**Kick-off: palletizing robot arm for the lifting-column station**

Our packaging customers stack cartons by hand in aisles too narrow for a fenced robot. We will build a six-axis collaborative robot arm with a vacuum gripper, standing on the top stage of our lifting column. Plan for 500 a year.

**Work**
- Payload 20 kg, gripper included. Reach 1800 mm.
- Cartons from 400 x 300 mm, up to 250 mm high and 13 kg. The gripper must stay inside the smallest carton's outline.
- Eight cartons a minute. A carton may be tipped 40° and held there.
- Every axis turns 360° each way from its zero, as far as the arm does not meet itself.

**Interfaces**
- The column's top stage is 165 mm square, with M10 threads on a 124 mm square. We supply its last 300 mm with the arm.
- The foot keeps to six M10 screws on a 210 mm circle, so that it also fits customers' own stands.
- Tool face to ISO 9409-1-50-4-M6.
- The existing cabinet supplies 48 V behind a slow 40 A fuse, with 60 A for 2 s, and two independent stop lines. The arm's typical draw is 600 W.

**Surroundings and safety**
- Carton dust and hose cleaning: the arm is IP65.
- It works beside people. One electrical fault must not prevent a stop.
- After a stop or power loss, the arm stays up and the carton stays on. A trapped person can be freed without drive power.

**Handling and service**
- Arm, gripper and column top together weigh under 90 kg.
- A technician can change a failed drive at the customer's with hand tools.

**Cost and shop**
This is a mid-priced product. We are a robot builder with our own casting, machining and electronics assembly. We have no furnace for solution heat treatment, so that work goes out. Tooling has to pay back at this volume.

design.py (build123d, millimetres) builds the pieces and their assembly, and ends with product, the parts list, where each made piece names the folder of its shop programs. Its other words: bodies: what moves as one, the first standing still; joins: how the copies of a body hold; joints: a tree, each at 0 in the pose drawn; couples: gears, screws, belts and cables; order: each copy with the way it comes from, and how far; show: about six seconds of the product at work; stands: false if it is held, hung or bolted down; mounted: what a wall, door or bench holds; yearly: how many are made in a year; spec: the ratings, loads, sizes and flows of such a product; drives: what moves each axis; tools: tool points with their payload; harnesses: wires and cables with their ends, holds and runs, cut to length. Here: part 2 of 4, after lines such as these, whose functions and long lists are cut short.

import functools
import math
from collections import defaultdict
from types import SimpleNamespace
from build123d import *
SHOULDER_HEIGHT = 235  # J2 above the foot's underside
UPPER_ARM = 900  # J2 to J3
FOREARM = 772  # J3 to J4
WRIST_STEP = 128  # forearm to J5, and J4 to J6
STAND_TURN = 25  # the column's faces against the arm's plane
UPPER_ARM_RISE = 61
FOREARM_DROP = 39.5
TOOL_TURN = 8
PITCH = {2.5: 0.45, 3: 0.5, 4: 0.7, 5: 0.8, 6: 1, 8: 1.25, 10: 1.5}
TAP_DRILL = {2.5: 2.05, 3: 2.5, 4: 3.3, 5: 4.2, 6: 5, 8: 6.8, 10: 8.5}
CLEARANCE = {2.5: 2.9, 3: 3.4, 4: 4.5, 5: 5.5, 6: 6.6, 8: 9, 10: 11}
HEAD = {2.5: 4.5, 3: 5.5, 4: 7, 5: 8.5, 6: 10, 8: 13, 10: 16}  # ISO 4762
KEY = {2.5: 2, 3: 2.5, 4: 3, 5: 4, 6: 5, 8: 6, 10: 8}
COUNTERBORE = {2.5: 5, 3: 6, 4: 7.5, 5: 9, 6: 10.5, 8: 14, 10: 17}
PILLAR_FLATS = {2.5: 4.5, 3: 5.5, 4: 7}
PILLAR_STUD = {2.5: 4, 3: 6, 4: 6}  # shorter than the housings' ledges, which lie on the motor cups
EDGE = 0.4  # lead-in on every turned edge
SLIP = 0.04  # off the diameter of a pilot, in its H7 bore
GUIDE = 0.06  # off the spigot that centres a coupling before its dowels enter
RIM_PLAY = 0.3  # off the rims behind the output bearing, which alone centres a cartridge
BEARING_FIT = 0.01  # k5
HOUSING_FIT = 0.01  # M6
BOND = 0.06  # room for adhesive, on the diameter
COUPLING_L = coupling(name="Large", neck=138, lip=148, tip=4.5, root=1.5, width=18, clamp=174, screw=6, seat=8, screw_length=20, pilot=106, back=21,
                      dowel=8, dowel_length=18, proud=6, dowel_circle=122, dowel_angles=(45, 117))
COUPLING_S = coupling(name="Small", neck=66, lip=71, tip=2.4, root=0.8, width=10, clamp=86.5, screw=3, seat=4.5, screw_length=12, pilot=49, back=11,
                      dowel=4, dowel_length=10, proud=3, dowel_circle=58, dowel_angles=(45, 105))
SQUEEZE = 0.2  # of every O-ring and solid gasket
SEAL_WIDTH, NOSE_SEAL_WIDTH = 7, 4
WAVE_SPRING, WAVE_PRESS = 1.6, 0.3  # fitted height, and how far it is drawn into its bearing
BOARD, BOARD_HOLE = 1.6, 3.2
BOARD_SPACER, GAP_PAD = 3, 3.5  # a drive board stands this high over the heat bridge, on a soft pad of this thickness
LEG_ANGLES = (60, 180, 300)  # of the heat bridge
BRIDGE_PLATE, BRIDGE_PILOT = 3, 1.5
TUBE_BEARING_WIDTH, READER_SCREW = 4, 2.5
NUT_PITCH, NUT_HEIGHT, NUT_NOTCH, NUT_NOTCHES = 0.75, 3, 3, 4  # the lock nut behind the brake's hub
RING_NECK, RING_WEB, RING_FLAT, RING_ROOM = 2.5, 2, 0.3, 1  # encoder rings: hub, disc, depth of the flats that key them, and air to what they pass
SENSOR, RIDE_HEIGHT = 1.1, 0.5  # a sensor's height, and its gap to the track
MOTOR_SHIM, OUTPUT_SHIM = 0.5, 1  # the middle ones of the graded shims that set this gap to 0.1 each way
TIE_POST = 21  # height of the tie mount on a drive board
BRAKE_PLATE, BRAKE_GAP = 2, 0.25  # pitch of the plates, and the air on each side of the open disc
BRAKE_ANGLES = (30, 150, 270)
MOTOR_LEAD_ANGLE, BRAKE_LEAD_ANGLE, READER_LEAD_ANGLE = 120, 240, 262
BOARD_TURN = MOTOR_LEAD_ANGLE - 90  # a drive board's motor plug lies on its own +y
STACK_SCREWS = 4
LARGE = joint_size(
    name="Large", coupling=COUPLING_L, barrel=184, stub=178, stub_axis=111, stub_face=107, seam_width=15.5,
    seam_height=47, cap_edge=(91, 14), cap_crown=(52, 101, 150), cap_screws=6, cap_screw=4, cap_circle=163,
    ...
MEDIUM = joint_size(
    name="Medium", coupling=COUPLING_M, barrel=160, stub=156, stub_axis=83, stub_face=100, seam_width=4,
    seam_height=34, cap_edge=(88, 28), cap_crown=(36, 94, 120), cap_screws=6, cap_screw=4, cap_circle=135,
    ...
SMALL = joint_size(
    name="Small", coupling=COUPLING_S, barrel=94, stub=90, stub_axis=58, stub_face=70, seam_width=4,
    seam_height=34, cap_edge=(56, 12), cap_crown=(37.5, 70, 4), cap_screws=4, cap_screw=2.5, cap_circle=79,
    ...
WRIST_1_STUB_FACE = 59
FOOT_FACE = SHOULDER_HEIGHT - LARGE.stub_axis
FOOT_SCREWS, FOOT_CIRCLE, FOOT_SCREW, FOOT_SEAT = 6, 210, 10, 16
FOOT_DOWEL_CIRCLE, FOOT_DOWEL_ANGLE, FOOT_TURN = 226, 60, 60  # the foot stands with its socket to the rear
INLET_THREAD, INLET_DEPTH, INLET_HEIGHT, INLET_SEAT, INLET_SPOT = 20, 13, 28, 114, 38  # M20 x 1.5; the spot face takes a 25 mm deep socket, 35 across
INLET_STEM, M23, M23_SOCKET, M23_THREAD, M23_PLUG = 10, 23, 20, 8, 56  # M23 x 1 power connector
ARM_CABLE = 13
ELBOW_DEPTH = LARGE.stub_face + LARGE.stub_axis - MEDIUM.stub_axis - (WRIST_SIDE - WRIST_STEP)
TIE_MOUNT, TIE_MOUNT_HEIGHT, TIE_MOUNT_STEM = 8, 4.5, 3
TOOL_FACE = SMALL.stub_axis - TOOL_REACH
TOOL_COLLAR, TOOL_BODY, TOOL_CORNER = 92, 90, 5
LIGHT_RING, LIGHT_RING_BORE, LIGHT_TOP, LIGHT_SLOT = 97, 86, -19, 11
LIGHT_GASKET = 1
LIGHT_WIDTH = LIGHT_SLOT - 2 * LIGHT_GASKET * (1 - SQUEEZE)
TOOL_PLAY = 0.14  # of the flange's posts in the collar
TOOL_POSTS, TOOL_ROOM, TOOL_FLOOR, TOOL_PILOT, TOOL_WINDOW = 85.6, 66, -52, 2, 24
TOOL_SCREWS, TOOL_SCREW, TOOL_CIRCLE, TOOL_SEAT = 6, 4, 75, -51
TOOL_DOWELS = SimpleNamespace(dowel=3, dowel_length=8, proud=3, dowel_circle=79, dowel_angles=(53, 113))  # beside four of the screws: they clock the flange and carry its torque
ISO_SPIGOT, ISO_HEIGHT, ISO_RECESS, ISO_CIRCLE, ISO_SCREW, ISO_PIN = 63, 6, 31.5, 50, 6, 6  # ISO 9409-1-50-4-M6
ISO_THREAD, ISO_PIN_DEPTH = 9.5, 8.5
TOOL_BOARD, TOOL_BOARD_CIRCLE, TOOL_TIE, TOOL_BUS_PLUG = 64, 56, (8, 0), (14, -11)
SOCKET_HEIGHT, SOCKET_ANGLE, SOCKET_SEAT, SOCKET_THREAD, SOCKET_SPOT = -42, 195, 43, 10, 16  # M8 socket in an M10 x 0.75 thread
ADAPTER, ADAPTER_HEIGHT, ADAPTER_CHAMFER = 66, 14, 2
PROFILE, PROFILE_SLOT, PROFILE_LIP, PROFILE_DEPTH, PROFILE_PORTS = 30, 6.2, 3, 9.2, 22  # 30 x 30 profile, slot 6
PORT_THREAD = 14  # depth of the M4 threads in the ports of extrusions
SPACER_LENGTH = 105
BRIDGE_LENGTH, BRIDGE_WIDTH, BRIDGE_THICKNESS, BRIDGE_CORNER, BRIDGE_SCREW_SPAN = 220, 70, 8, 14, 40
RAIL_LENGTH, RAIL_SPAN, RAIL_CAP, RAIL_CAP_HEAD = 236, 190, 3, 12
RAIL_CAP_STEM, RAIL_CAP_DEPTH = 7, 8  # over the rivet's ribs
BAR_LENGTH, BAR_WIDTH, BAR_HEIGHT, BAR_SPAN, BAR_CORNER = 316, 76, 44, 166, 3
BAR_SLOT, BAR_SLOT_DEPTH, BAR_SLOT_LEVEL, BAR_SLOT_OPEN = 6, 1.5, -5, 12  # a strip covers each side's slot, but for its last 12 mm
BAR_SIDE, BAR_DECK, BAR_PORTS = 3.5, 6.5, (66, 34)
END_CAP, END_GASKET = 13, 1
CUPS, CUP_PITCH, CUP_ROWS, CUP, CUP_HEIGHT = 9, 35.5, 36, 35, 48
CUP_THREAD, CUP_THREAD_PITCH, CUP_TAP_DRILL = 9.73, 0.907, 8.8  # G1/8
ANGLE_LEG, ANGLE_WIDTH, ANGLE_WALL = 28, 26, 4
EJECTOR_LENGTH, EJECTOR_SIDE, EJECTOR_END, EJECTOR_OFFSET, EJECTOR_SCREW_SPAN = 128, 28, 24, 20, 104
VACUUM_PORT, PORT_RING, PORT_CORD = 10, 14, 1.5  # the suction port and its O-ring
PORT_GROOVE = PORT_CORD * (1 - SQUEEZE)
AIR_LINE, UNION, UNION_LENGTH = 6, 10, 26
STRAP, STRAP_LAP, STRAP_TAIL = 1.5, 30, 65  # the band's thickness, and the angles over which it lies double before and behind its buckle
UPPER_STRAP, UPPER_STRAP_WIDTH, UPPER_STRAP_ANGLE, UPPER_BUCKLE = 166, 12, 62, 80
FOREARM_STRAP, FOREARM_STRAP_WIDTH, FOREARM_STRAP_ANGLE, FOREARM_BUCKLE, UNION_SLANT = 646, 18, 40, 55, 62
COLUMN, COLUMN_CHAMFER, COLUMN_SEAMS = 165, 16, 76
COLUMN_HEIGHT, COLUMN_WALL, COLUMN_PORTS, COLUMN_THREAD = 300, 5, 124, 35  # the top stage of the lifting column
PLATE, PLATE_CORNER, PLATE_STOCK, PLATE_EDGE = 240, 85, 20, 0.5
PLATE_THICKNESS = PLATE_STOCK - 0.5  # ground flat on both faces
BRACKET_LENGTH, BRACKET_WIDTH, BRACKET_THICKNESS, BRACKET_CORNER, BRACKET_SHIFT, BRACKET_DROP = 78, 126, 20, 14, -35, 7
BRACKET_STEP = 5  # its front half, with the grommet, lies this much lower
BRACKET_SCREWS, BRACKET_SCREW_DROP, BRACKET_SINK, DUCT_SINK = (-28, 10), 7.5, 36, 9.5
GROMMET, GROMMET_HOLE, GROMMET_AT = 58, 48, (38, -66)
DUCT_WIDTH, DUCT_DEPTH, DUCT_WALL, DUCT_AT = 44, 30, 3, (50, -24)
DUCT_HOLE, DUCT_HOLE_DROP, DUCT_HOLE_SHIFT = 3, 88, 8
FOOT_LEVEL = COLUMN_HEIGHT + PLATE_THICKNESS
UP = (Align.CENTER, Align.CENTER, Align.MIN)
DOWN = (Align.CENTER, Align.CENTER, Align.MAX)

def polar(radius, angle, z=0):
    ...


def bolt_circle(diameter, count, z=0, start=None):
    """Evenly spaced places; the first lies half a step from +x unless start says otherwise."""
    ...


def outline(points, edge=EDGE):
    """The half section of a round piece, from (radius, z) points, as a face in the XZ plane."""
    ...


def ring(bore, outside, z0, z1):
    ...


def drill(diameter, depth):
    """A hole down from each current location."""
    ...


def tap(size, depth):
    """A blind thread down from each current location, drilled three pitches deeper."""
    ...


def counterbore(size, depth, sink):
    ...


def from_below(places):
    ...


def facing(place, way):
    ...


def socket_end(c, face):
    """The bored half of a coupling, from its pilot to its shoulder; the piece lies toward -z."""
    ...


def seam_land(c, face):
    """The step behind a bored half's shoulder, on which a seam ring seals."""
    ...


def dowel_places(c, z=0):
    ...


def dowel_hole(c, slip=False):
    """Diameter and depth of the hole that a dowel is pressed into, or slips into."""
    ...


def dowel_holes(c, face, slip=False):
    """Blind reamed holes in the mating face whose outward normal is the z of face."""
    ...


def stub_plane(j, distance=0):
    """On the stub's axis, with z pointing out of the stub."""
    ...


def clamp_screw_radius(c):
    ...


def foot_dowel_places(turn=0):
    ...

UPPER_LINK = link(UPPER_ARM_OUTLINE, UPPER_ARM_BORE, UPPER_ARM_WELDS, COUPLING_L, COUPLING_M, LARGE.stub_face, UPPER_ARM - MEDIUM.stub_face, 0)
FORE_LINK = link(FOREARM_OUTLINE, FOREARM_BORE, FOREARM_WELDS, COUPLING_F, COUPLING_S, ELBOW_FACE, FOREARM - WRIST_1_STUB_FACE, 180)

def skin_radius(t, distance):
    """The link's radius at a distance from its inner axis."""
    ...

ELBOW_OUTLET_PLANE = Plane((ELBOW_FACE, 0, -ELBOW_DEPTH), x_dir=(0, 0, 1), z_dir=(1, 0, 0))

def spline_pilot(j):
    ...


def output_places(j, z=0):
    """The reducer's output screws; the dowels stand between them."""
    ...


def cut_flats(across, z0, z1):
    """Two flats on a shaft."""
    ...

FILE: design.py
def motor_cup_profile(j):
    """The rear bearing locates the rotor both ways: its outer ring lies between the cup's lip and the brake's plate. The rear rim centres the heat bridge."""
    seat, relief, rim, lip_bore, top = (j.stator + BOND) / 2, j.stator / 2 - j.rim + 1, (j.ring - RIM_PLAY) / 2, j.bearing / 2 - 1.5, j.z_brake + BRIDGE_PILOT
    return [(seat, j.z_cup), (rim, j.z_cup), (rim, j.z_ledge), (j.cup / 2, j.z_ledge), (j.cup / 2, top), (j.bridge / 2, top), (j.bridge / 2, j.z_brake), (j.bearing / 2, j.z_brake),
            (j.bearing / 2, j.z_rear_bearing), (lip_bore, j.z_rear_bearing, 0), (lip_bore, j.z_wall), (relief, j.z_wall), (relief, j.z_stack + j.stack), (seat, j.z_stack + j.stack)]


def lead_place(j):
    """The hole for the motor's leads, between the brake and the cup's wall."""
    return polar(j.stator / 2 - j.rim + 0.5 - j.lead_hole / 2, MOTOR_LEAD_ANGLE, j.z_brake)


def leg_places(j, z):
    return [polar(j.bridge_circle / 2, a + j.board.stagger, z) for a in LEG_ANGLES]


def board_places(j, z=0, turn=0):
    return [polar(j.board.circle / 2, a - j.board.stagger - turn, z) for a in LEG_ANGLES]


def reader_places(j, z):
    return [polar(j.reader / 2 - 4, a, z) for a in LEG_ANGLES]


def make_motor_cup(j):
    with BuildPart() as cup:
        revolve(outline(motor_cup_profile(j)), Axis.Z)
        with Locations(*bolt_circle(j.ring_circle, j.ring_screws, j.z_ledge)):
            drill(CLEARANCE[j.screw], j.cup_flange)
        with Locations(*bolt_circle(j.ring_circle, STACK_SCREWS, j.z_ledge, 0)):
            drill(j.stack_screw, j.cup_flange)
        with Locations(*[polar(j.brake_circle / 2, a, j.z_brake) for a in BRAKE_ANGLES]):
            tap(j.brake_screw, 7)
        with Locations(*leg_places(j, j.z_brake)):
            tap(j.brake_screw, 7)
        with Locations(lead_place(j)):
            drill(j.lead_hole, j.z_brake - j.z_wall)
    return cup.part


def rotor_shaft_profile(j, stock=0):
    """Seats from the front: nose seal, wave generator, seal and bearing, magnet ring, rear bearing, brake hub, lock nut and encoder ring. stock: left on the ground seats."""
    nose, pressed, journal, hub = j.nose / 2 + stock, (j.journal - 1 + j.press) / 2 + stock, (j.journal + BEARING_FIT) / 2 + stock, (j.journal - 1 - SLIP) / 2 + stock
    step, magnets, relief, keyed = j.journal / 2 + 1.5, (j.rotor - BOND) / 2, j.nut / 2 - 0.5, (j.motor_seat - SLIP) / 2
    start, rotor, thread_end = j.flange + 3, j.z_stack - 1, j.z_motor_shim - 0.2
    return [(j.shaft_bore / 2, j.z_nose), (nose, j.z_nose), (nose, start, 0.6), (pressed, start), (pressed, j.z_ring), (journal, j.z_ring), (journal, j.z_cup), (step, j.z_cup), (step, rotor - 2, 1),
            (j.rotor / 2 + 2, rotor - 2), (j.rotor / 2 + 2, rotor), (magnets, rotor, 0.5), (magnets, rotor + j.stack + 2), (step, rotor + j.stack + 2, 1),
            (step, j.z_rear_bearing), (journal, j.z_rear_bearing), (journal, j.z_brake - 0.3), (hub, j.z_brake - 0.3), (hub, j.z_relief),
            (relief, j.z_relief), (relief, j.z_nut), (j.nut / 2, j.z_nut, 0), (j.nut / 2, thread_end), (keyed, thread_end), (keyed, j.z_shaft_end), (j.shaft_bore / 2, j.z_shaft_end)]


def make_rotor_shaft(j):
    with BuildPart() as shaft:
        revolve(outline(rotor_shaft_profile(j)), Axis.Z)
        cut_flats(j.flats, j.z_relief - j.hub_flats, j.z_relief)
        cut_flats(j.motor_seat - 2 * RING_FLAT, j.z_motor_shim, j.z_shaft_end)
    return shaft.part


def nut_notches(j, z):
    return bolt_circle(j.hub + NUT_NOTCH - 2.4, NUT_NOTCHES, z)


def make_lock_nut(j):
    """Clamps the brake's hub and the rotor's locating bearing. A pronged socket turns it by its notches."""
    with BuildPart() as nut:
        revolve(outline(ring(j.nut, j.hub, 0, NUT_HEIGHT), 0), Axis.Z)
        chamfer(nut.edges().filter_by(GeomType.CIRCLE).group_by(SortBy.RADIUS)[-1], EDGE)
        with Locations(*nut_notches(j, NUT_HEIGHT)):
            drill(NUT_NOTCH, NUT_HEIGHT)
    return nut.part


def heat_bridge_profile(j):
    under, rim, seat, hub = j.z_reader + BOARD, (j.bridge - SLIP / 2) / 2, (j.tube_bearing - HOUSING_FIT) / 2, j.bridge_hub / 2
    stop = under + TUBE_BEARING_WIDTH
    return [(j.bridge_bore / 2, j.z_brake), (rim, j.z_brake), (rim, j.z_plate), (hub, j.z_plate), (hub, stop + 1), (seat - 0.8, stop + 1), (seat - 0.8, stop, 0), (seat, stop), (seat, under),
            (j.reader / 2, under), (j.reader / 2, j.z_reader, 0), (j.bridge_bore / 2, j.z_reader)]


def leg_seat(j):
    return j.z_brake + j.bridge_screw_length - 5


def make_heat_bridge(j):
    """A plate on three legs over the brake. It holds the cable tube's bearing and the encoder reader in line, and leads the drive board's heat into the motor cup and the housing."""
    with BuildPart() as bridge:
        revolve(outline(heat_bridge_profile(j)), Axis.Z)
        with Locations((0, 0, j.z_brake)), PolarLocations(j.bridge_flat, len(LEG_ANGLES)):
            Box(j.bridge, j.bridge, j.z_board - j.z_brake, align=(Align.MIN, Align.CENTER, Align.MIN), mode=Mode.SUBTRACT)
        with Locations(*leg_places(j, j.z_plate)):
            counterbore(j.brake_screw, j.z_plate - j.z_brake, j.z_plate - leg_seat(j))
        with Locations(*board_places(j, j.z_plate)):
            tap(3, 7)
        with Locations(*reader_places(j, j.z_plate)):
            drill(READER_SCREW, BRIDGE_PLATE)
    return bridge.part


def make_drive_board(j):
    with BuildPart() as board:
        with BuildSketch():
            Circle(j.board.size / 2)
            Circle(j.tube / 2 + 1.5, mode=Mode.SUBTRACT)
            with Locations(*board_places(j, turn=BOARD_TURN)):
                Circle(BOARD_HOLE / 2, mode=Mode.SUBTRACT)
            for x, y, size in [(*j.board.post, TIE_MOUNT_STEM), *j.board.pegs]:
                with Locations((x, y)):
                    Circle(size / 2, mode=Mode.SUBTRACT)
        extrude(amount=BOARD)
    return board.part


# ================================================================ bought units of a drive cartridge
def o_ring_recess(bore, cord, face, way):
    """The step for an O-ring at the mouth of a pilot bore, from the bore to the face."""
    floor, wall = face + way * cord * (1 - SQUEEZE), bore / 2 + 1.3 * cord
    return [(bore / 2, floor, 0), (wall, floor), (wall, face, 0)]


def make_circular_spline(j):
    teeth, pilot = j.teeth / 2 + 0.5, spline_pilot(j)
    with BuildPart() as spline:
        revolve(Rot(0, 0, 180 / j.output_screws) * outline([*o_ring_recess(pilot, j.cords[0], j.flange, 1), (j.spline / 2, j.flange), (j.spline / 2, j.z_ring), (teeth, j.z_ring),
                                                           (teeth, j.flange + 2.3, 0), (pilot / 2, j.flange + 2.3)]), Axis.Z)
        with Locations(*output_places(j, j.z_ring)):
            drill(CLEARANCE[j.output_screw], j.spline_width)
    return spline.part


def raceway(j, play):
    """The line on which the crossed rollers bear."""
    radius, middle = j.race / 2 + play, j.z_ring + j.ring_width / 2
    return [(radius, middle - j.roller), (radius + j.roller, middle, 0), (radius, middle + j.roller)]


def make_output_bearing_inner_ring(j):
    bore, race, top = j.teeth / 2 + 1, j.race / 2 - 0.05, j.z_hat - 0.5
    with BuildPart() as inner:
        revolve(Rot(0, 0, 180 / j.output_screws) * outline([(bore, j.z_ring), (race, j.z_ring), *raceway(j, -0.05), (race, top), (bore, top)]), Axis.Z)
        with from_below(output_places(j, j.z_ring)):
            drill(j.output_screw, j.output_screw + 7.5)
    return inner.part


def make_output_bearing_outer_ring(j):
    front, rim = j.z_ring + 0.5, (j.ring - SLIP) / 2
    with BuildPart() as outer:
        revolve(outline([(rim, front), (j.race / 2, front), *raceway(j, 0), (j.race / 2, j.z_hat), (rim, j.z_hat)]), Axis.Z)
        with Locations(*bolt_circle(j.ring_circle, j.ring_screws, j.z_hat)):
            drill(j.screw, j.ring_width)
        with Locations(*bolt_circle(j.ring_circle, STACK_SCREWS, j.z_hat, 0)):
            drill(CLEARANCE[j.stack_screw], j.ring_width)
    return outer.part


def make_flexspline(j):
    """A thin hat: toothed at its open end, clamped by its brim."""
    inner, outer, rim, start = j.teeth / 2 - 0.5, j.teeth / 2 + 0.3, (j.ring - SLIP) / 2, j.flange + 2.5
    with BuildPart() as hat:
        revolve(outline([(inner, start, 0), (outer, start, 0), (outer, j.z_hat), (rim, j.z_hat), (rim, j.z_carrier),
                         *o_ring_recess(j.brim, j.cords[1], j.z_carrier, -1)[::-1], (j.brim / 2, j.z_hat + 0.7), (inner, j.z_hat + 0.7)]), Axis.Z)
        with Locations(*bolt_circle(j.ring_circle, j.ring_screws, j.z_carrier)):
            drill(CLEARANCE[j.screw], j.hat)
        with Locations(*bolt_circle(j.ring_circle, STACK_SCREWS, j.z_carrier, 0)):
            drill(CLEARANCE[j.stack_screw], j.hat)
    return hat.part


def make_plain_ring(bore, outside, z0, z1):
    with BuildPart() as plain:
        revolve(outline(ring(bore, outside, z0, z1), 0.3), Axis.Z)
    return plain.part


def make_wave_generator(j):
    return make_plain_ring(j.journal - 1, round(0.75 * j.teeth), j.flange + 3, j.z_ring)


def make_flexible_bearing(j):
    return make_plain_ring(round(0.75 * j.teeth), j.teeth - 1.2, j.flange + 3, j.z_ring)


def make_stator(j):
    with BuildPart() as stack:
        revolve(outline(ring(j.air_gap, j.stator, j.z_stack, j.z_stack + j.stack), 0.3), Axis.Z)
        with Locations((0, 0, j.z_stack + j.stack / 2)), PolarLocations(j.air_gap / 2, j.slots, 5):
            Box(2.4, 1.2, j.stack, mode=Mode.SUBTRACT)  # slot mouths between the teeth
    return stack.part


def make_windings(j):
    inner, outer = j.air_gap + 2.6, j.stator - 2 * j.rim
    with BuildPart() as windings:
        for z in (j.z_stack - j.winding, j.z_stack + j.stack):
            revolve(outline(ring(inner, outer, z, z + j.winding), 1.2), Axis.Z)
    return windings.part


def make_magnet_rotor(j):
    outer = j.air_gap - 1.2
    with BuildPart() as rotor:
        revolve(outline(ring(j.rotor, outer, j.z_stack - 1, j.z_stack + j.stack + 1), 0.6), Axis.Z)
        with Locations((0, 0, j.z_stack + j.stack / 2)), PolarLocations(outer / 2, j.poles, 5):
            Box(5, 0.5, j.stack + 2, mode=Mode.SUBTRACT)  # between the magnets
    return rotor.part


def ball_track(land, width):
    return [(land, 0.3 * width), (land - width / 7, width / 2, 0.23 * width), (land, 0.7 * width)]


def make_bearing_inner_ring(bore, outside, width):
    land = bore / 2 + (outside - bore) / 6 - 0.1
    with BuildPart() as inner:
        revolve(outline([(bore / 2, 0), (land, 0), *ball_track(land, width), (land, width), (bore / 2, width)], width / 25), Axis.Z)
    return inner.part


def make_bearing_outer_ring(bore, outside, width):
    # Balls, cage and shields are one with the ring
    shield, land = bore / 2 + (outside - bore) / 6 - 0.05, outside / 2 - (outside - bore) / 6
    with BuildPart() as outer:
        revolve(outline([(shield, 0.4), (land, 0.4), (land, 0), (outside / 2, 0), (outside / 2, width), (land, width), (land, width - 0.4), (shield, width - 0.4), *ball_track(shield, width)[::-1]], width / 25), Axis.Z)
    return outer.part


def make_wave_spring(j):
    wave = (WAVE_SPRING + WAVE_PRESS - j.wave_sheet) / 2
    rims = [Edge.make_spline([polar(radius, a, wave + wave * math.cos(math.radians(j.waves * a))) for a in range(0, 360, 10)], periodic=True) for radius in (j.bearing / 2 - 3.2, j.bearing / 2 - 0.3)]
    with BuildPart() as spring:
        extrude(Face.make_surface_from_curves(*rims), amount=j.wave_sheet, dir=(0, 0, 1))
    return spring.part


def make_nose_seal(j):
    """Keeps the reducer's grease out of the hollow rotor shaft, and so off the encoders and the brake."""
    shaft, bore = j.nose / 2, j.nose_seal / 2 + 0.1
    with BuildPart() as seal:
        revolve(outline([(shaft + 0.6, 0), (bore, 0), (bore, NOSE_SEAL_WIDTH), (bore - 1.2, NOSE_SEAL_WIDTH), (bore - 1.2, 1.2), (shaft + 1.3, 1.2), (shaft + 0.7, NOSE_SEAL_WIDTH - 0.3), (shaft - 0.15, NOSE_SEAL_WIDTH - 1)], 0.3), Axis.Z)
    return seal.part


def make_shaft_seal(j):
    shaft, bore = j.journal / 2, j.seal / 2 + 0.1
    with BuildPart() as seal:
        revolve(outline([(shaft - 0.15, 2), (shaft + 1, 0.5), (shaft + 2.5, 0.5), (shaft + 2.5, SEAL_WIDTH - 1.5), (bore - 1.5, SEAL_WIDTH - 1.5), (bore - 1.5, 0), (bore, 0), (bore, SEAL_WIDTH), (shaft + 1, SEAL_WIDTH)]), Axis.Z)
    return seal.part


def brake_places(j, z):
    return [polar(j.brake_circle / 2, a, j.z_brake + z) for a in BRAKE_ANGLES]


def make_brake_body(j):
    """Friction plate, three spacer sleeves and the coil's yoke with its springs."""
    with BuildPart() as body:
        revolve(outline(ring(j.journal + 5, j.brake, j.z_brake, j.z_brake + BRAKE_PLATE - BRAKE_GAP)), Axis.Z)
        revolve(outline(ring(j.journal + 5, j.brake, j.z_brake + 3 * BRAKE_PLATE, j.z_brake + j.brake_length)), Axis.Z)
        with Locations(*brake_places(j, 1)):
            Cylinder(COUNTERBORE[j.brake_screw] / 2, 5.5, align=UP)
        with Locations(*brake_places(j, j.brake_length)):
            counterbore(j.brake_screw, j.brake_length, j.brake_length - j.brake_grip)
    return body.part


def make_brake_armature(j):
    with BuildPart() as armature:
        revolve(outline(ring(j.journal + 5, j.brake - 1, j.z_brake + 2 * BRAKE_PLATE + BRAKE_GAP, j.z_brake + 3 * BRAKE_PLATE), 0), Axis.Z)  # drawn pulled in: the brake is open
        with Locations(*brake_places(j, 6)):
            drill(COUNTERBORE[j.brake_screw] + 0.2, 2)
    return armature.part


def add_flats(bore, across, z0, z1):
    """Two flats in a hub's bore."""
    with BuildSketch(Plane.XY.offset(z0)) as flats:
        Circle(bore / 2 + 0.5)
        Rectangle(bore + 2, across + SLIP, mode=Mode.SUBTRACT)
    extrude(flats.sketch, amount=z1 - z0)


def make_brake_disc(j):
    """Its hub is bonded onto the shaft's two flats, so that it has no play, and the lock nut clamps it against the rear bearing."""
    # The lined disc slides on its hub; they are drawn as one
    bore, hub, rim, z = (j.journal - 1) / 2, j.hub / 2, j.brake_circle / 2 - 3.5, j.z_brake + BRAKE_PLATE
    with BuildPart() as disc:
        revolve(outline([(bore, j.z_brake), (hub, j.z_brake), (hub, z), (rim, z), (rim, z + BRAKE_PLATE), (hub, z + BRAKE_PLATE), (hub, j.z_nut), (bore, j.z_nut)], 0.3), Axis.Z)
        add_flats(2 * bore, j.flats, j.z_relief - j.hub_flats + 0.5, j.z_relief)
    return disc.part


def encoder_tracks(j):
    """Inner and outer radius of the output ring's track, and of the motor ring's."""
    return (j.journal / 2 - 2, j.journal / 2 + 3), (j.journal / 2 + 3.7, j.journal / 2 + 8.7)


def make_motor_encoder_ring(j):
    """Keyed and bonded on a seat of its own, down on its shim: it clamps nothing."""
    bore, neck, (inner, outer), z = j.motor_seat / 2, j.hub / 2, encoder_tracks(j)[1], j.z_encoder
    with BuildPart() as target:
        revolve(outline([(bore, z - RING_NECK), (neck, z - RING_NECK), (neck, z), (outer, z), (outer, j.z_tracks), (inner, j.z_tracks), (inner, z + RING_WEB), (bore, z + RING_WEB)], 0.3), Axis.Z)
        add_flats(j.motor_seat, j.motor_seat - 2 * RING_FLAT, z - RING_NECK + 0.5, z + RING_WEB - 0.5)
    return target.part


def make_output_encoder_ring(j):
    """Keyed and bonded on the cable tube, down on its shim."""
    bore, rim, top = j.output_seat / 2, encoder_tracks(j)[0][1], j.z_tracks + RING_WEB
    with BuildPart() as target:
        revolve(outline([(bore, j.z_output_ring), (rim, j.z_output_ring), (rim, j.z_tracks), (bore + 1, j.z_tracks), (bore + 1, top), (bore, top)], 0.3), Axis.Z)
        add_flats(j.output_seat, j.output_seat - 2 * RING_FLAT, j.z_output_ring + 0.5, top - 0.5)
    return target.part


def shim_sizes(j):
    """Bore, outside and thickness of the shims under the motor's ring and under the output's."""
    return {"motor": (j.motor_seat + 0.1, j.motor_seat + 7, MOTOR_SHIM), "output": (j.output_seat + 0.1, min(j.motor_seat - 1, j.output_seat + 6), OUTPUT_SHIM)}


def make_shim(j, under):
    bore, outside, thickness = shim_sizes(j)[under]
    with BuildPart() as shim:
        Cylinder(outside / 2, thickness, align=UP)
        Hole(bore / 2)
    return shim.part


def reader_lead(j):
    return polar(j.reader / 2 - 1, READER_LEAD_ANGLE, j.z_reader - 1.8)


def make_encoder_reader(j):
    """One plate, centred by its rim, with two separate channels. Each has a pair of sensors over each track, which cancels that ring's run-out."""
    with BuildPart() as reader:
        with BuildSketch(Plane.XY.offset(j.z_reader)):
            Circle((j.reader - GUIDE) / 2)
            Circle(j.tube / 2 + 2.8, mode=Mode.SUBTRACT)
            with Locations(*reader_places(j, 0)):
                Circle(CLEARANCE[READER_SCREW] / 2, mode=Mode.SUBTRACT)
        extrude(amount=BOARD)
        chamfer(reader.edges().group_by(Axis.Z)[-1].sort_by(SortBy.RADIUS)[-1], EDGE)
        for track, angle in zip(encoder_tracks(j), (0, 45)):
            with Locations((0, 0, j.z_reader)), PolarLocations(sum(track) / 2, 4, angle):
                Box(4, 5, SENSOR, align=DOWN)
        with Locations(Location(reader_lead(j), (0, 0, READER_LEAD_ANGLE))):  # the potted root of its leads
            Box(4, 9, 3.6, align=(Align.MAX, Align.CENTER, Align.CENTER))
    return reader.part


def make_wire_guard(j):
    bore, seat = j.tube_bore / 2 - 0.4, j.tube_bore / 2 + 0.15
    with BuildPart() as guard:
        revolve(outline([(bore, -5), (seat, -5), (seat, 0), (j.tube / 2, 0), (j.tube / 2, 1.5), (bore, 1.5, 1.2)], 0), Axis.Z)
    return guard.part


def make_gap_pad(board):
    with BuildPart() as pad:
        Box(*board.pad[:2], GAP_PAD)
    return pad.part


# ================================================================ standard parts
def make_screw(size, length):
    """ISO 4762."""
    with BuildPart() as screw:
        revolve(outline([(0, -length, 0), (size / 2, -length), (size / 2, 0), (HEAD[size] / 2, 0, 0), (HEAD[size] / 2, size), (0, size, 0)], size / 10), Axis.Z)
        with BuildSketch(Plane.XY.offset(size)):
            RegularPolygon(KEY[size] / 2, 6, major_radius=False)
        extrude(amount=-0.55 * size, mode=Mode.SUBTRACT)
    return screw.part


def make_dowel(size, length):
    """ISO 2338."""
    with BuildPart() as dowel:
        Cylinder(size / 2, length, align=UP)
        chamfer(dowel.edges().filter_by(GeomType.CIRCLE), size / 10)
    return dowel.part


def pillar_thread(size, length):
    return min(2.5 * size, length - 0.8)


def make_pillar(size, length):
    with BuildPart() as pillar:
        with BuildSketch():
            RegularPolygon(PILLAR_FLATS[size] / 2, 6, major_radius=False, rotation=30)
        extrude(amount=length)
        Cylinder(size / 2, PILLAR_STUD[size], align=DOWN)
        with Locations((0, 0, length)):
            drill(size, pillar_thread(size, length))
    return pillar.part


# ================================================================ tool end
COLLAR_FLOOR = Pos(0, 0, LIGHT_TOP + TOOL_PILOT)  # the flange's posts stand on it


def tool_collar_profile():
    c, recess = COUPLING_S, LIGHT_TOP + TOOL_PILOT
    return [*socket_end(c, 0), *seam_land(c, 0), (TOOL_COLLAR / 2, SMALL.z_seam), (TOOL_COLLAR / 2, LIGHT_TOP), (TOOL_POSTS / 2, LIGHT_TOP), (TOOL_POSTS / 2, recess), (c.pilot / 2, recess)]


def make_tool_collar():
    with BuildPart() as collar:
        revolve(outline(tool_collar_profile()), Axis.Z)
        dowel_holes(COUPLING_S, Pos())
        dowel_holes(TOOL_DOWELS, COLLAR_FLOOR * Rot(180, 0, 0))
        with from_below(bolt_circle(TOOL_CIRCLE, TOOL_SCREWS, LIGHT_TOP + TOOL_PILOT, 0)):
            tap(TOOL_SCREW, 7)
        with from_below(bolt_circle(TOOL_BOARD_CIRCLE, 3, LIGHT_TOP + TOOL_PILOT)):
            tap(3, 7)
    return collar.part


def light_ring_profile():
    return [(LIGHT_RING_BORE / 2, 0), (LIGHT_RING / 2 - 1, 0), (LIGHT_RING / 2, LIGHT_WIDTH / 2, 12), (LIGHT_RING / 2 - 1, LIGHT_WIDTH), (LIGHT_RING_BORE / 2, LIGHT_WIDTH), (LIGHT_RING_BORE / 2 - 0.1, LIGHT_WIDTH / 2)]


def make_light_ring():
    with BuildPart() as light:
        revolve(outline(light_ring_profile(), 0), Axis.Z)
    return light.part


def make_light_gasket():
    with BuildPart() as gasket:
        with BuildSketch():
            Circle(TOOL_COLLAR / 2)
            Circle(LIGHT_RING_BORE / 2, mode=Mode.SUBTRACT)
        extrude(amount=LIGHT_GASKET)
    return gasket.part


def tool_flange_profile():
    top, step, base = LIGHT_TOP + TOOL_PILOT, LIGHT_TOP - LIGHT_SLOT, TOOL_FACE + ISO_HEIGHT
    return [(0, base, 0), (ISO_RECESS / 2, base), (ISO_RECESS / 2, TOOL_FACE), (ISO_SPIGOT / 2, TOOL_FACE), (ISO_SPIGOT / 2, base), (TOOL_BODY / 2, base, TOOL_CORNER), (TOOL_BODY / 2, step),
            ((TOOL_POSTS - TOOL_PLAY) / 2, step), ((TOOL_POSTS - TOOL_PLAY) / 2, top), (TOOL_ROOM / 2, top), (TOOL_ROOM / 2, TOOL_FLOOR), (0, TOOL_FLOOR, 0)]

def make_tool_flange():
    with BuildPart() as flange:
        revolve(outline(tool_flange_profile()), Axis.Z)
        with BuildSketch(Plane.XY.offset(LIGHT_TOP - LIGHT_SLOT + 1)):  # windows for the light, between six posts
            with PolarLocations(TOOL_CIRCLE / 2, TOOL_SCREWS, 180 / TOOL_SCREWS):
                Rectangle(20, TOOL_WINDOW)
        extrude(amount=LIGHT_SLOT + TOOL_PILOT, mode=Mode.SUBTRACT)
        dowel_holes(TOOL_DOWELS, COLLAR_FLOOR, slip=True)
        with from_below(bolt_circle(TOOL_CIRCLE, TOOL_SCREWS, TOOL_FACE + ISO_HEIGHT, 0)):
            counterbore(TOOL_SCREW, -TOOL_FACE, TOOL_SEAT - TOOL_FACE - ISO_HEIGHT)
        with from_below(bolt_circle(ISO_CIRCLE, 4, TOOL_FACE)):  # ISO 9409-1-50-4-M6
            tap(ISO_SCREW, ISO_THREAD)
        with from_below([(ISO_CIRCLE / 2, 0, TOOL_FACE)]):
            drill(ISO_PIN, ISO_PIN_DEPTH)
        with Locations(facing(polar(SOCKET_SEAT + 3, SOCKET_ANGLE, SOCKET_HEIGHT), polar(1, SOCKET_ANGLE))):
            drill(SOCKET_SPOT, 3)
            drill(SOCKET_THREAD, 16)
    return flange.part


def make_tool_board():
    with BuildPart() as board:
        with BuildSketch():
            Circle(TOOL_BOARD / 2)
            with Locations(*bolt_circle(TOOL_BOARD_CIRCLE, 3)):
                Circle(BOARD_HOLE / 2, mode=Mode.SUBTRACT)
            with Locations(TOOL_TIE):
                Circle(TIE_MOUNT_STEM / 2, mode=Mode.SUBTRACT)
        extrude(amount=BOARD)
    return board.part


def make_tool_socket():
    """M8 panel socket, 8 pins."""
    with BuildPart() as socket:
        with BuildSketch():
            RegularPolygon(6.5, 6, major_radius=False)
        extrude(amount=4)
        Cylinder(SOCKET_THREAD / 2, 9, align=DOWN)
        with Locations((0, 0, 4)):
            drill(8, 7)
    return socket.part


def make_tool_plug():
    """Angled M8 cable plug; its cable leaves along +x."""
    # Its coupling screw turns in the body; they are drawn as one
    with BuildPart() as plug:
        Cylinder(4, 6.5, align=DOWN)
        Cylinder(5, 15, align=UP)
        fillet(plug.edges().sort_by(Axis.Z)[-1], 3)
        with Locations(facing((0, 0, 9.5), (1, 0, 0))):
            Cone(4, 3, 16, align=UP)
    return plug.part


# ================================================================ gripper
def adapter_profile():
    spigot = (ISO_RECESS - SLIP) / 2  # ISO 9409-1-50-4-M6
    return [(0, -ADAPTER_HEIGHT, 0), (ADAPTER / 2 - ADAPTER_CHAMFER, -ADAPTER_HEIGHT), (ADAPTER / 2, ADAPTER_CHAMFER - ADAPTER_HEIGHT), (ADAPTER / 2, 0), (spigot, 0), (spigot, 4), (0, 4, 0)]


def port_places(z):
    return [(x * PROFILE_PORTS / 2, y * PROFILE_PORTS / 2, z) for x in (-1, 1) for y in (-1, 1)]


def spacer_places(z):
    """The spacer's four screw ports, as the adapter meets them: turned between the flange's screws."""
    return bolt_circle(PROFILE_PORTS * math.sqrt(2), 4, z, 0)


def make_adapter():
    with BuildPart() as adapter:
        revolve(Rot(0, 0, 20) * outline(adapter_profile()), Axis.Z)
        with from_below(bolt_circle(ISO_CIRCLE, 4, -ADAPTER_HEIGHT)):
            counterbore(ISO_SCREW, ADAPTER_HEIGHT, ISO_SCREW)
        with Locations((ISO_CIRCLE / 2, 0, 0)):
            drill(ISO_PIN, ISO_PIN_DEPTH)
        with Locations(*spacer_places(4)):
            counterbore(4, ADAPTER_HEIGHT + 4, 9)
    return adapter.part


def slotted_section():
    """30 x 30 profile with four slots, a centre bore and four screw ports."""
    half = PROFILE / 2
    with BuildSketch() as section:
        RectangleRounded(PROFILE, PROFILE, 2)
        with PolarLocations(0, 4):
            side = [(half + 1, PROFILE_SLOT / 2), (half - PROFILE_LIP, PROFILE_SLOT / 2), (half - PROFILE_LIP, 6.5), (half - PROFILE_DEPTH + 2.8, 6.5), (half - PROFILE_DEPTH, 3.7)]
            Polygon(*side, *[(x, -y) for x, y in side[::-1]], align=None, mode=Mode.SUBTRACT)
        Circle(TAP_DRILL[8] / 2, mode=Mode.SUBTRACT)
        with Locations(*port_places(0)):
            Circle(TAP_DRILL[4] / 2, mode=Mode.SUBTRACT)
    return section.sketch


def make_spacer():
    with BuildPart() as spacer:
        extrude(slotted_section(), amount=SPACER_LENGTH)
        with Locations(*port_places(SPACER_LENGTH)):
            drill(4, PORT_THREAD)
        with from_below(port_places(0)):
            drill(4, PORT_THREAD)
    return spacer.part


def make_rail():
    with BuildPart() as rail:
        extrude(slotted_section(), amount=RAIL_LENGTH / 2, both=True)
    return rail.part


def make_rail_cap():
    """A cover on a rail's end. Its round-headed rivet is driven into the centre bore; they are drawn as one."""
    with BuildPart() as cap:
        with BuildSketch():
            RectangleRounded(PROFILE, PROFILE, 2)
        extrude(amount=RAIL_CAP)
        chamfer(cap.edges().group_by(Axis.Z)[-1], 0.5)
        Cylinder(RAIL_CAP_HEAD / 2, RAIL_CAP + 2, align=UP)
        fillet(cap.edges().group_by(Axis.Z)[-1], 1.5)
        Cylinder(RAIL_CAP_STEM / 2, RAIL_CAP_DEPTH, align=DOWN)
    return cap.part


def bridge_places(z):
    return [(x * RAIL_SPAN / 2, y * BRIDGE_SCREW_SPAN / 2, z) for x in (-1, 1) for y in (-1, 1)]


def make_bridge():
    with BuildPart() as bridge:
        with BuildSketch():
            RectangleRounded(BRIDGE_LENGTH, BRIDGE_WIDTH, BRIDGE_CORNER)
        extrude(amount=BRIDGE_THICKNESS)
        with Locations(*spacer_places(BRIDGE_THICKNESS)):
            drill(CLEARANCE[4], BRIDGE_THICKNESS)
        with Locations(*bridge_places(BRIDGE_THICKNESS)):
            drill(CLEARANCE[5], BRIDGE_THICKNESS)
    return bridge.part


def bar_port_places(x):
    return [(x, y * BAR_PORTS[0] / 2, z * BAR_PORTS[1] / 2) for y in (-1, 1) for z in (-1, 1)]


def dovetail():
    """The slot in a bar's side, with its mouth at x = 0."""
    side = [(0, BAR_SLOT / 2), (-0.8, BAR_SLOT / 2), (-BAR_SLOT_DEPTH, BAR_SLOT / 2 + 0.5)]
    return [*side, *[(x, -y) for x, y in side[::-1]]]


def bar_section():
    """One vacuum chamber, with a screw port in each corner and a slot along each side."""
    with BuildSketch() as chamber:
        Rectangle(BAR_WIDTH - 2 * BAR_SIDE, BAR_HEIGHT - 2 * BAR_DECK)
        chamfer(chamber.vertices(), 6)
    with BuildSketch() as section:
        RectangleRounded(BAR_WIDTH, BAR_HEIGHT, BAR_CORNER)
        add(chamber.sketch, mode=Mode.SUBTRACT)
        with Locations((0, BAR_SLOT_LEVEL)), PolarLocations(BAR_WIDTH / 2, 2):
            Polygon(*dovetail(), align=None, mode=Mode.SUBTRACT)
        with GridLocations(*BAR_PORTS, 2, 2):
            Circle(TAP_DRILL[4] / 2, mode=Mode.SUBTRACT)
    return section.sketch


def cup_places():
    return [((k - (CUPS - 1) / 2) * CUP_PITCH, side * CUP_ROWS / 2, -BAR_HEIGHT / 2) for side in (-1, 1) for k in range(CUPS)]


def angle_places():
    return [(side * (RAIL_SPAN / 2 + PROFILE), 0, BAR_HEIGHT / 2) for side in (-1, 1)]


def ejector_places():
    return [(side * EJECTOR_SCREW_SPAN / 2, -EJECTOR_OFFSET, BAR_HEIGHT / 2) for side in (-1, 1)]


def make_vacuum_bar():
    with BuildPart() as bar:
        extrude(Plane.YZ * bar_section(), amount=BAR_LENGTH / 2, both=True)
        with from_below(cup_places()):  # G1/8
            drill(CUP_THREAD, BAR_DECK)
        with Locations(*angle_places()):
            drill(5, BAR_DECK)
        with Locations(*ejector_places()):
            drill(4, BAR_DECK)
        with Locations((0, -EJECTOR_OFFSET, BAR_HEIGHT / 2)):
            drill(VACUUM_PORT, BAR_DECK)
        with Locations(*[facing(place, (side, 0, 0)) for side in (-1, 1) for place in bar_port_places(side * BAR_LENGTH / 2)]):
            drill(4, PORT_THREAD)
    return bar.part


def make_slot_cover():
    with BuildPart() as cover:
        with BuildSketch() as section:
            Polygon(*dovetail(), align=None)
            chamfer(section.vertices().group_by(Axis.X)[-1], 0.7)
        extrude(amount=BAR_LENGTH - BAR_SLOT_OPEN - 0.5)
    return cover.part


def make_end_cap():
    with BuildPart() as cap:
        with BuildSketch():
            RectangleRounded(BAR_WIDTH, BAR_HEIGHT, BAR_CORNER)
        extrude(amount=END_CAP)
        chamfer(cap.edges().group_by(Axis.Z)[-1], 0.5)
        with Locations((0, 0, END_CAP)), GridLocations(*BAR_PORTS, 2, 2):
            counterbore(4, END_CAP, 4)
    return cap.part


def make_end_gasket():
    with BuildPart() as gasket:
        with BuildSketch():
            RectangleRounded(BAR_WIDTH, BAR_HEIGHT, BAR_CORNER)
            with GridLocations(*BAR_PORTS, 2, 2):
                Circle(CLEARANCE[4] / 2, mode=Mode.SUBTRACT)
        extrude(amount=END_GASKET)
    return gasket.part


def make_cup_fitting():
    with BuildPart() as fitting:
        with BuildSketch():
            RegularPolygon(7, 6, major_radius=False)
        extrude(amount=-4)
        Cylinder(CUP_THREAD / 2, 6, align=UP)
        Cylinder(4.2, 11, align=DOWN)
        with Locations((0, 0, -11)):
            Cone(4, 5.2, 2, align=DOWN)  # the barb behind the cup's neck
        Hole(2)
    return fitting.part


def make_bellows_cup():
    wall, waist, neck = 2.4, 12.5, -11
    fold = (CUP_HEIGHT + neck) / 2.6
    outside = [(9, neck)]
    for k in range(2):
        outside += [(CUP / 2 - 0.3, neck - (k + 0.35) * fold), (CUP / 2 - 0.3, neck - (k + 0.65) * fold), (waist, neck - (k + 1) * fold)]
    outside += [(CUP / 2, -CUP_HEIGHT)]
    with BuildPart() as cup:
        revolve(outline([(4, neck), (4, -4), (9, -4), *outside, *[(r - wall, z) for r, z in outside[::-1]]], 0), Axis.Z)
    return cup.part


def make_angle():
    """Die-cast corner bracket for the 30 mm profile."""
    with BuildPart() as angle:
        with BuildSketch(Plane.XZ):
            Polygon((0, 0), (ANGLE_LEG, 0), (ANGLE_LEG, ANGLE_WALL), (ANGLE_WALL, ANGLE_LEG), (0, ANGLE_LEG), align=None)
        extrude(amount=ANGLE_WIDTH / 2, both=True)
        with Locations((ANGLE_WALL, 0, ANGLE_WALL)):
            Box(ANGLE_LEG, ANGLE_WIDTH - 6, ANGLE_LEG, align=(Align.MIN, Align.CENTER, Align.MIN), mode=Mode.SUBTRACT)
        with Locations(Pos(PROFILE / 2, 0, ANGLE_WALL), facing((ANGLE_WALL, 0, PROFILE / 2), (1, 0, 0))):
            drill(CLEARANCE[5], ANGLE_WALL)
    return angle.part


def make_slot_nut():
    with BuildPart() as nut:
        with BuildSketch(Plane.YZ):
            side = [(3.5, -5), (5.3, -3.2), (5.3, 0), (2.95, 0), (2.95, 0.9)]
            Polygon(*side, *[(-x, y) for x, y in side[::-1]], align=None)
        extrude(amount=8.5, both=True)
        Hole(2.5)
    return nut.part


def make_ejector_body():
    """The nozzle housing of a multi-stage ejector, with its non-return valve behind the suction port underneath."""
    with BuildPart() as body:
        Box(EJECTOR_LENGTH - 2 * EJECTOR_END, EJECTOR_SIDE - 2, EJECTOR_SIDE - 1, align=UP)
        fillet(body.edges().filter_by(Axis.X).group_by(Axis.Z)[-1], 7)
        with from_below([(0, 0, 0)]):
            drill(VACUUM_PORT, EJECTOR_SIDE / 2)
        revolve(outline(ring(PORT_RING, PORT_RING + 2.8 * PORT_CORD, 0, PORT_GROOVE), 0), Axis.Z, mode=Mode.SUBTRACT)
    return body.part


def make_o_ring(bore, cord):
    with BuildPart() as o_ring:
        Torus((bore + cord) / 2, cord / 2)
    return o_ring.part


def make_ejector_end():
    """An end block of the ejector: one holds the solenoid valve, the vacuum switch and the air inlet, the other the silencer."""
    with BuildPart() as block:
        Box(EJECTOR_END, EJECTOR_SIDE, EJECTOR_SIDE, align=UP)
        fillet(block.edges().filter_by(Axis.X).group_by(Axis.Z)[-1], 3)
        with Locations((0, 0, EJECTOR_SIDE)):
            counterbore(4, EJECTOR_SIDE, 4.5)
    return block.part


def make_hose_union():
    with BuildPart() as union:
        revolve(outline(ring(AIR_LINE - 2, UNION, -UNION_LENGTH / 2, UNION_LENGTH / 2)), Axis.Z)
    return union.part


def strap_eye(t, distance):
    return skin_radius(t, distance) + 7


def make_strap(t, distance, width, buckle, eye, slant=0):
    """A band round a link, with a cam buckle, a keeper over its tail and, at +x, an eye for the air line."""
    inside = [(skin_radius(t, distance + z), z) for z in (-width / 2, 0, width / 2)]
    with BuildPart() as strap:
        revolve(outline([*inside, *[(r + STRAP, z) for r, z in inside[::-1]]], 0), Axis.Z)
        lap = [(r + STRAP / 2, 0.9 * z) for r, z in inside] + [(r + 2 * STRAP, 0.9 * z) for r, z in inside[::-1]]
        revolve(Rot(0, 0, buckle - STRAP_LAP) * outline(lap, 0), Axis.Z, STRAP_LAP + STRAP_TAIL)
        with PolarLocations(inside[0][0] + 3, 1, buckle):
            Box(5, 26, width + 2)
            with Locations((2.5, -8, 0), (2.5, 8, 0)):  # the frame's windows, on both sides of its cam
                Box(4, 5, width - 2, mode=Mode.SUBTRACT)
            with Locations((2.5, 0, 0)):
                Cylinder(2.5, width - 2)
        with PolarLocations(inside[0][0] + 3, 1, buckle + STRAP_TAIL - 5):
            Box(5, 6, width + 2)
        with Locations(Pos(strap_eye(t, distance), 0, 0) * Rot(-slant, 0, 0)):
            Cylinder(6.5, 8)
            Hole(eye / 2)
    return strap.part


# ================================================================ stand
def column_places(z):
    return [(x * COLUMN_PORTS / 2, y * COLUMN_PORTS / 2, z) for x in (-1, 1) for y in (-1, 1)]


def column_section():
    with BuildSketch() as room:
        Rectangle(COLUMN - 2 * COLUMN_WALL, COLUMN - 2 * COLUMN_WALL)
        chamfer(room.vertices(), COLUMN_CHAMFER - 3)
        with PolarLocations(COLUMN_PORTS / math.sqrt(2) + 12, 4, 45):
            Rectangle(24, 7, mode=Mode.SUBTRACT)
        with Locations(*column_places(0)):
            Circle(10, mode=Mode.SUBTRACT)
    with BuildSketch() as section:
        Rectangle(COLUMN, COLUMN)
        chamfer(section.vertices(), COLUMN_CHAMFER)
        with PolarLocations(COLUMN / 2, 4), GridLocations(0, COLUMN_SEAMS, 1, 2):  # two seams down each face
            Rectangle(1.2, 1.2, rotation=45, mode=Mode.SUBTRACT)
        add(room.sketch, mode=Mode.SUBTRACT)
        with Locations(*column_places(0)):
            Circle(TAP_DRILL[10] / 2, mode=Mode.SUBTRACT)
    return section.sketch


def make_column():
    with BuildPart() as column:
        extrude(column_section(), amount=COLUMN_HEIGHT)
        with Locations(*column_places(COLUMN_HEIGHT)):
            drill(10, COLUMN_THREAD)
    return column.part


def make_top_plate():
    with BuildPart() as plate:
        with BuildSketch():
            RectangleRounded(PLATE, PLATE, PLATE_CORNER)
        extrude(amount=-PLATE_THICKNESS)
        chamfer(plate.edges().filter_by(Plane.XY), PLATE_EDGE)
        with Locations(*column_places(0)):
            counterbore(10, PLATE_THICKNESS, 11)
        with Locations(*bolt_circle(FOOT_CIRCLE, FOOT_SCREWS)):
            drill(FOOT_SCREW, PLATE_THICKNESS)
        with Locations(*foot_dowel_places(FOOT_TURN)):
            drill(*dowel_hole(COUPLING_L))
        with Locations(*[facing((PLATE / 2, y, -BRACKET_DROP - BRACKET_SCREW_DROP), (1, 0, 0)) for y in BRACKET_SCREWS]):
            tap(5, 10)
    return plate.part


def duct_places(z=0):
    return [(side * (DUCT_WIDTH / 2 - 5), DUCT_DEPTH / 2 - 5, z) for side in (-1, 1)]


def duct_section():
    with BuildSketch() as section:
        RectangleRounded(DUCT_WIDTH, DUCT_DEPTH, 2)
        Rectangle(DUCT_WIDTH - 2 * DUCT_WALL, DUCT_DEPTH - 2 * DUCT_WALL, mode=Mode.SUBTRACT)
        with Locations(*duct_places()):  # screw ports
            Circle(4.5)
            Circle(TAP_DRILL[4] / 2, mode=Mode.SUBTRACT)
    return section.sketch


DUCT_LENGTH = FOOT_LEVEL - BRACKET_DROP - BRACKET_THICKNESS


def duct_holes():
    """For cable clips, in the front and in the side toward the column."""
    z = DUCT_LENGTH - DUCT_HOLE_DROP
    return [facing((DUCT_HOLE_SHIFT, -DUCT_DEPTH / 2, z), (0, -1, 0)), facing((-DUCT_WIDTH / 2, 0, z), (-1, 0, 0))]


def make_duct():
    with BuildPart() as duct:
        extrude(duct_section(), amount=DUCT_LENGTH)
        with Locations(*duct_places(DUCT_LENGTH)):
            drill(4, PORT_THREAD)
        with Locations(*duct_holes()):
            drill(DUCT_HOLE, DUCT_WALL)
    return duct.part


def make_cable_bracket():
    """x = 0 lies on the top plate's edge, z = 0 is the bracket's top."""
    with BuildPart() as bracket:
        with BuildSketch():
            with Locations((BRACKET_LENGTH / 2, BRACKET_SHIFT)):
                RectangleRounded(BRACKET_LENGTH, BRACKET_WIDTH, BRACKET_CORNER)
            with Locations(GROMMET_AT):
                Circle(GROMMET_HOLE / 2, mode=Mode.SUBTRACT)
        extrude(amount=-BRACKET_THICKNESS)
        with Locations((0, BRACKET_SHIFT, 0)):
            Box(BRACKET_LENGTH, BRACKET_WIDTH / 2, BRACKET_STEP, align=(Align.MIN, Align.MAX, Align.MAX), mode=Mode.SUBTRACT)
        with Locations(DUCT_AT), Locations(*duct_places()):
            counterbore(4, BRACKET_THICKNESS, DUCT_SINK)
        with Locations(*[facing((BRACKET_LENGTH, y, -BRACKET_SCREW_DROP), (1, 0, 0)) for y in BRACKET_SCREWS]):
            counterbore(5, BRACKET_LENGTH, BRACKET_SINK)
    return bracket.part


def make_grommet():
    bore, hole, rim, under = ARM_CABLE / 2 + 3, GROMMET_HOLE / 2, GROMMET / 2, BRACKET_STEP - BRACKET_THICKNESS
    with BuildPart() as grommet:
        revolve(outline([(bore, 0), (hole - 3, 0), (hole - 3, under - 1.5), (hole + 1, under - 1.5), (hole + 1, under), (hole, under), (hole, 0), (rim, 0), (rim, 3.5, 3), (hole - 3, 3.5), (hole - 5, 2), (bore, 2)], 0), Axis.Z)
    return grommet.part


def make_base_socket():
    """M23 panel receptacle with an M20 x 1.5 stem."""
    with BuildPart() as socket:
        with BuildSketch():
            RegularPolygon(12.5, 6, major_radius=False)
        extrude(amount=4)
        revolve(outline([(0, -INLET_STEM, 0), (INLET_THREAD / 2, -INLET_STEM), (INLET_THREAD / 2, 2), (M23 / 2, 2, 0), (M23 / 2, M23_SOCKET), (9, M23_SOCKET), (9, 6), (0, 6, 0)]), Axis.Z)
    return socket.part


def make_base_plug():
    """Straight M23 cable plug; z = 0 lies on the receptacle's mouth."""
    # Its coupling nut turns on the body; they are drawn as one
    with BuildPart() as plug:
        revolve(outline([(0, 0, 0), (M23 / 2, 0), (M23 / 2, -M23_THREAD), (14, -M23_THREAD), (14, 14), (12, 14), (12, M23_PLUG - 14), (10, M23_PLUG - 14), (10, M23_PLUG, 3), (0, M23_PLUG, 0)]), Axis.Z)
    return plug.part


# ================================================================ where the joints stand
def axis_frame(origin, toward_cap, toward_stub):
    return Plane(origin, x_dir=toward_stub, z_dir=toward_cap).location


X, Y, Z = Vector(1, 0, 0), Vector(0, 1, 0), Vector(0, 0, 1)
ALONG_UPPER_ARM = X.rotate(Axis.Y, -UPPER_ARM_RISE)
ALONG_FOREARM = X.rotate(Axis.Y, FOREARM_DROP)
SHOULDER_POINT = Vector(0, LARGE.stub_face + LARGE.stub_axis, FOOT_LEVEL + SHOULDER_HEIGHT)
ELBOW_POINT = SHOULDER_POINT + ALONG_UPPER_ARM * UPPER_ARM
WRIST_1_POINT = ELBOW_POINT - Y * (MEDIUM.stub_axis + ELBOW_DEPTH) + ALONG_FOREARM * FOREARM
WRIST_2_POINT = WRIST_1_POINT + Y * WRIST_STEP
WRIST_3_POINT = WRIST_2_POINT + X * WRIST_STEP

STAND = Location((0, 0, FOOT_LEVEL), (0, 0, STAND_TURN))
J1 = axis_frame((0, 0, FOOT_LEVEL + FOOT_FACE), Z, Y)
J2 = axis_frame(SHOULDER_POINT - Y * LARGE.stub_axis, Y, ALONG_UPPER_ARM)
J3 = axis_frame(ELBOW_POINT - Y * MEDIUM.stub_axis, Y, -ALONG_UPPER_ARM)
J4 = axis_frame(WRIST_1_POINT + Y * SMALL.stub_axis, -Y, -ALONG_FOREARM)
J5 = axis_frame(WRIST_2_POINT + X * SMALL.stub_axis, -X, -Y)
J6 = axis_frame(WRIST_3_POINT - Z * SMALL.stub_axis, Z, -X)

# Mating faces: the bored half of each coupling lies toward -z, the piloted half toward +z
FOOT = STAND * Rot(0, 0, FOOT_TURN)
FOOT_TOP = FOOT * Pos(0, 0, FOOT_FACE)
J1_STUB = J1 * stub_plane(LARGE, LARGE.stub_face).location
J2_STUB = J2 * stub_plane(LARGE, LARGE.stub_face).location
J3_STUB = J3 * stub_plane(MEDIUM, MEDIUM.stub_face).location
ELBOW = axis_frame(J3.position, Y, ALONG_FOREARM)
ELBOW_END = ELBOW * ELBOW_OUTLET_PLANE.location
J4_STUB = J4 * stub_plane(SMALL, WRIST_1_STUB_FACE).location
J5_STUB = J5 * stub_plane(SMALL, SMALL.stub_face).location
J6_STUB = J6 * stub_plane(SMALL, SMALL.stub_face).location
TOOL = Location(J6.position, (0, 0, TOOL_TURN))
LIGHT = TOOL * Pos(0, 0, LIGHT_TOP - LIGHT_SLOT / 2)
GRIPPER = TOOL * Pos(0, 0, TOOL_FACE)
BRACKET = STAND * Pos(PLATE / 2, 0, -BRACKET_DROP)
INLET = FOOT * facing((INLET_SEAT, 0, INLET_HEIGHT), X)
SOCKET = TOOL * Plane(polar(SOCKET_SEAT, SOCKET_ANGLE, SOCKET_HEIGHT), x_dir=-Z, z_dir=polar(1, SOCKET_ANGLE)).location
UPPER_STRAP_AT = J2_STUB * Pos(0, 0, UPPER_STRAP - UPPER_LINK.start) * Rot(0, 0, 180 - UPPER_STRAP_ANGLE)
FOREARM_STRAP_AT = ELBOW_END * Pos(0, 0, FOREARM_STRAP - FORE_LINK.start) * Rot(0, 0, 180 - FOREARM_STRAP_ANGLE)
BRIDGE_LEVEL = -ADAPTER_HEIGHT - SPACER_LENGTH - BRIDGE_THICKNESS
BARS = [GRIPPER * Rot(0, 0, turn) * Pos(0, -BAR_SPAN / 2, BRIDGE_LEVEL - PROFILE - BAR_HEIGHT / 2) for turn in (0, 180)]
FLIP = Rot(180, 0, 0)


def point(frame, place=(0, 0, 0)):
    return [round(v, 3) for v in (frame * Pos(place)).position]


def way(frame, direction=Z):
    return [round(v, 6) for v in (frame * Pos(direction)).position - frame.position]


# ================================================================ parts list: each copy with its place, body, joins and step
pieces, places, bodies, joins = {}, defaultdict(list), defaultdict(list, base=[]), []
joints, couples, drives = [], [], []
CASTING = "aluminium A356"  # heat treated to T6
WHITE, SILVER, BLUE = "#eceeea paint", "#c3c8c6 paint", "#1b3585 rubber"


def made(name, material, finish, **more):
    pieces[name] = {"folder": name.lower().replace(" ", "_"), "material": material, "finish": finish, **more}
    return name


def bought(name, sold_as, material, finish, grams, **more):
    pieces[name] = {"bought": sold_as, "material": material, "finish": finish, "grams": round(grams, 1), **more}
    return name


def thread(size, start, depth, male=False, pitch=None):
    """A thread along z, from start."""
    return {"male": male, "d": size, "pitch": pitch or PITCH[size], "from": list(start), "to": [start[0], start[1], start[2] + depth]}


def put(name, location, body):
    """Places one more copy of a piece, and gives the copy's name."""
    places[name].append(location)
    bodies[body].append(f"{name}-{len(places[name])}")
    return bodies[body][-1]


def step(copies, frame, direction, travel, **more):
    return {"put": [copies] if isinstance(copies, str) else list(copies), "from": way(frame, direction), "travel": travel, **more}


def screws(size, length, frame, seats, direction, body, sealing=False):
    """Places screws whose heads look along direction, and gives their step. sealing: their holes lead into the arm."""
    # Screws and pillars go in with thread locker, which also seals those in the vacuum bars; it is listed as a join only at the brakes and the clamps
    if sealing:  # these alone go in dry: a nylon patch holds them
        name = bought(f"Sealing screw M{size}x{length}", f"socket cap sealing screw M{size} x {length}, A2, with a captive O-ring under its head and a nylon locking patch", "stainless steel 304", "stainless steel",
                      (size ** 2 * length + HEAD[size] ** 2 * size) / 180, threads=[thread(size, (0, 0, 0), -length, True)])
    else:
        name = f"Screw M{size}x{length}"
        pieces[name] = {"bought": f"ISO4762 M{size}x{length}"}  # class 12.9
    return step([put(name, frame * facing(seat, direction), body) for seat in seats], frame, direction, length + 130)


def dowels(size, length, frame, middles, direction, holder, body):
    name = f"Dowel {size}x{length}"
    pieces[name] = {"bought": f"ISO2338 {size}x{length}"}
    pins = [put(name, frame * Pos(middle) * Pos(0, 0, -length / 2), body) for middle in middles]
    joins.extend([pin, holder, "press"] for pin in pins)  # m6 in H7 is a light drive fit; two blind holes keep each dowel captive
    return step(pins, frame, direction, 2 * length)


def coupling_dowels(c, face, holder, body, spots=None):
    return dowels(c.dowel, c.dowel_length, face * Pos(0, 0, c.proud - c.dowel_length / 2), spots or dowel_places(c), Z, holder, body)


def tie_mount(seat, holder, body, tall=False):
    """Places a push-in tie mount; the barbs of its stem are drawn plain."""
    sold_as = f"push-in cable tie mount for a {TIE_MOUNT_STEM} mm hole" + f", on a {TIE_POST} mm post" * tall
    mount = put(bought("Tall tie mount" if tall else "Tie mount", sold_as, "PA6", "white plastic", 0.8 if tall else 0.3), seat, body)
    joins.append([mount, holder, "press"])
    return mount


def pillars(size, length, frame, circle, angles, z, body):
    metal, density = ("aluminium", 2.7) if length > 30 else ("brass", 8.5)
    name = bought(f"Pillar M{size}x{length}", f"male-female hexagon standoff M{size} x {length} + {PILLAR_STUD[size]}, {PILLAR_FLATS[size]} across flats, {metal}", metal, metal,
                  0.87 * PILLAR_FLATS[size] ** 2 * length * density / 1000,
                  threads=[thread(size, (0, 0, 0), -PILLAR_STUD[size], True), thread(size, (0, 0, length), -pillar_thread(size, length))])
    return step([put(name, frame * Rot(0, 0, a) * Pos(circle / 2, 0, z), body) for a in angles], frame, Z, length + 60)


def clamp(c, face, body, cover, direction):
    """Two halves and two screws round a pair of flanges, and the rubber ring that is stretched over them."""
    name = made(f"{c.name} clamp half", "aluminium 7075-T6", "aluminium")
    sides = [face * Rot(0, 0, 90), face * Rot(0, 0, 270)]
    halves = [put(name, side, body) for side in sides]
    rubber = put(made(cover, "rubber NBR", BLUE), face, body)
    steps = [step(half, side, X, c.clamp) for half, side in zip(halves, sides)]
    steps += [screws(c.screw, c.screw_length, side, [(c.seat, clamp_screw_radius(c), 0)], X, body) | {"travel": 60} for side in sides]
    joins.extend([screw["put"][0], tapped, "glue"] for screw, tapped in zip(steps[2:], halves[::-1]))
    return steps + [step(rubber, face, direction, 200) if direction else {"put": [rubber], "in_place": "opened"}]
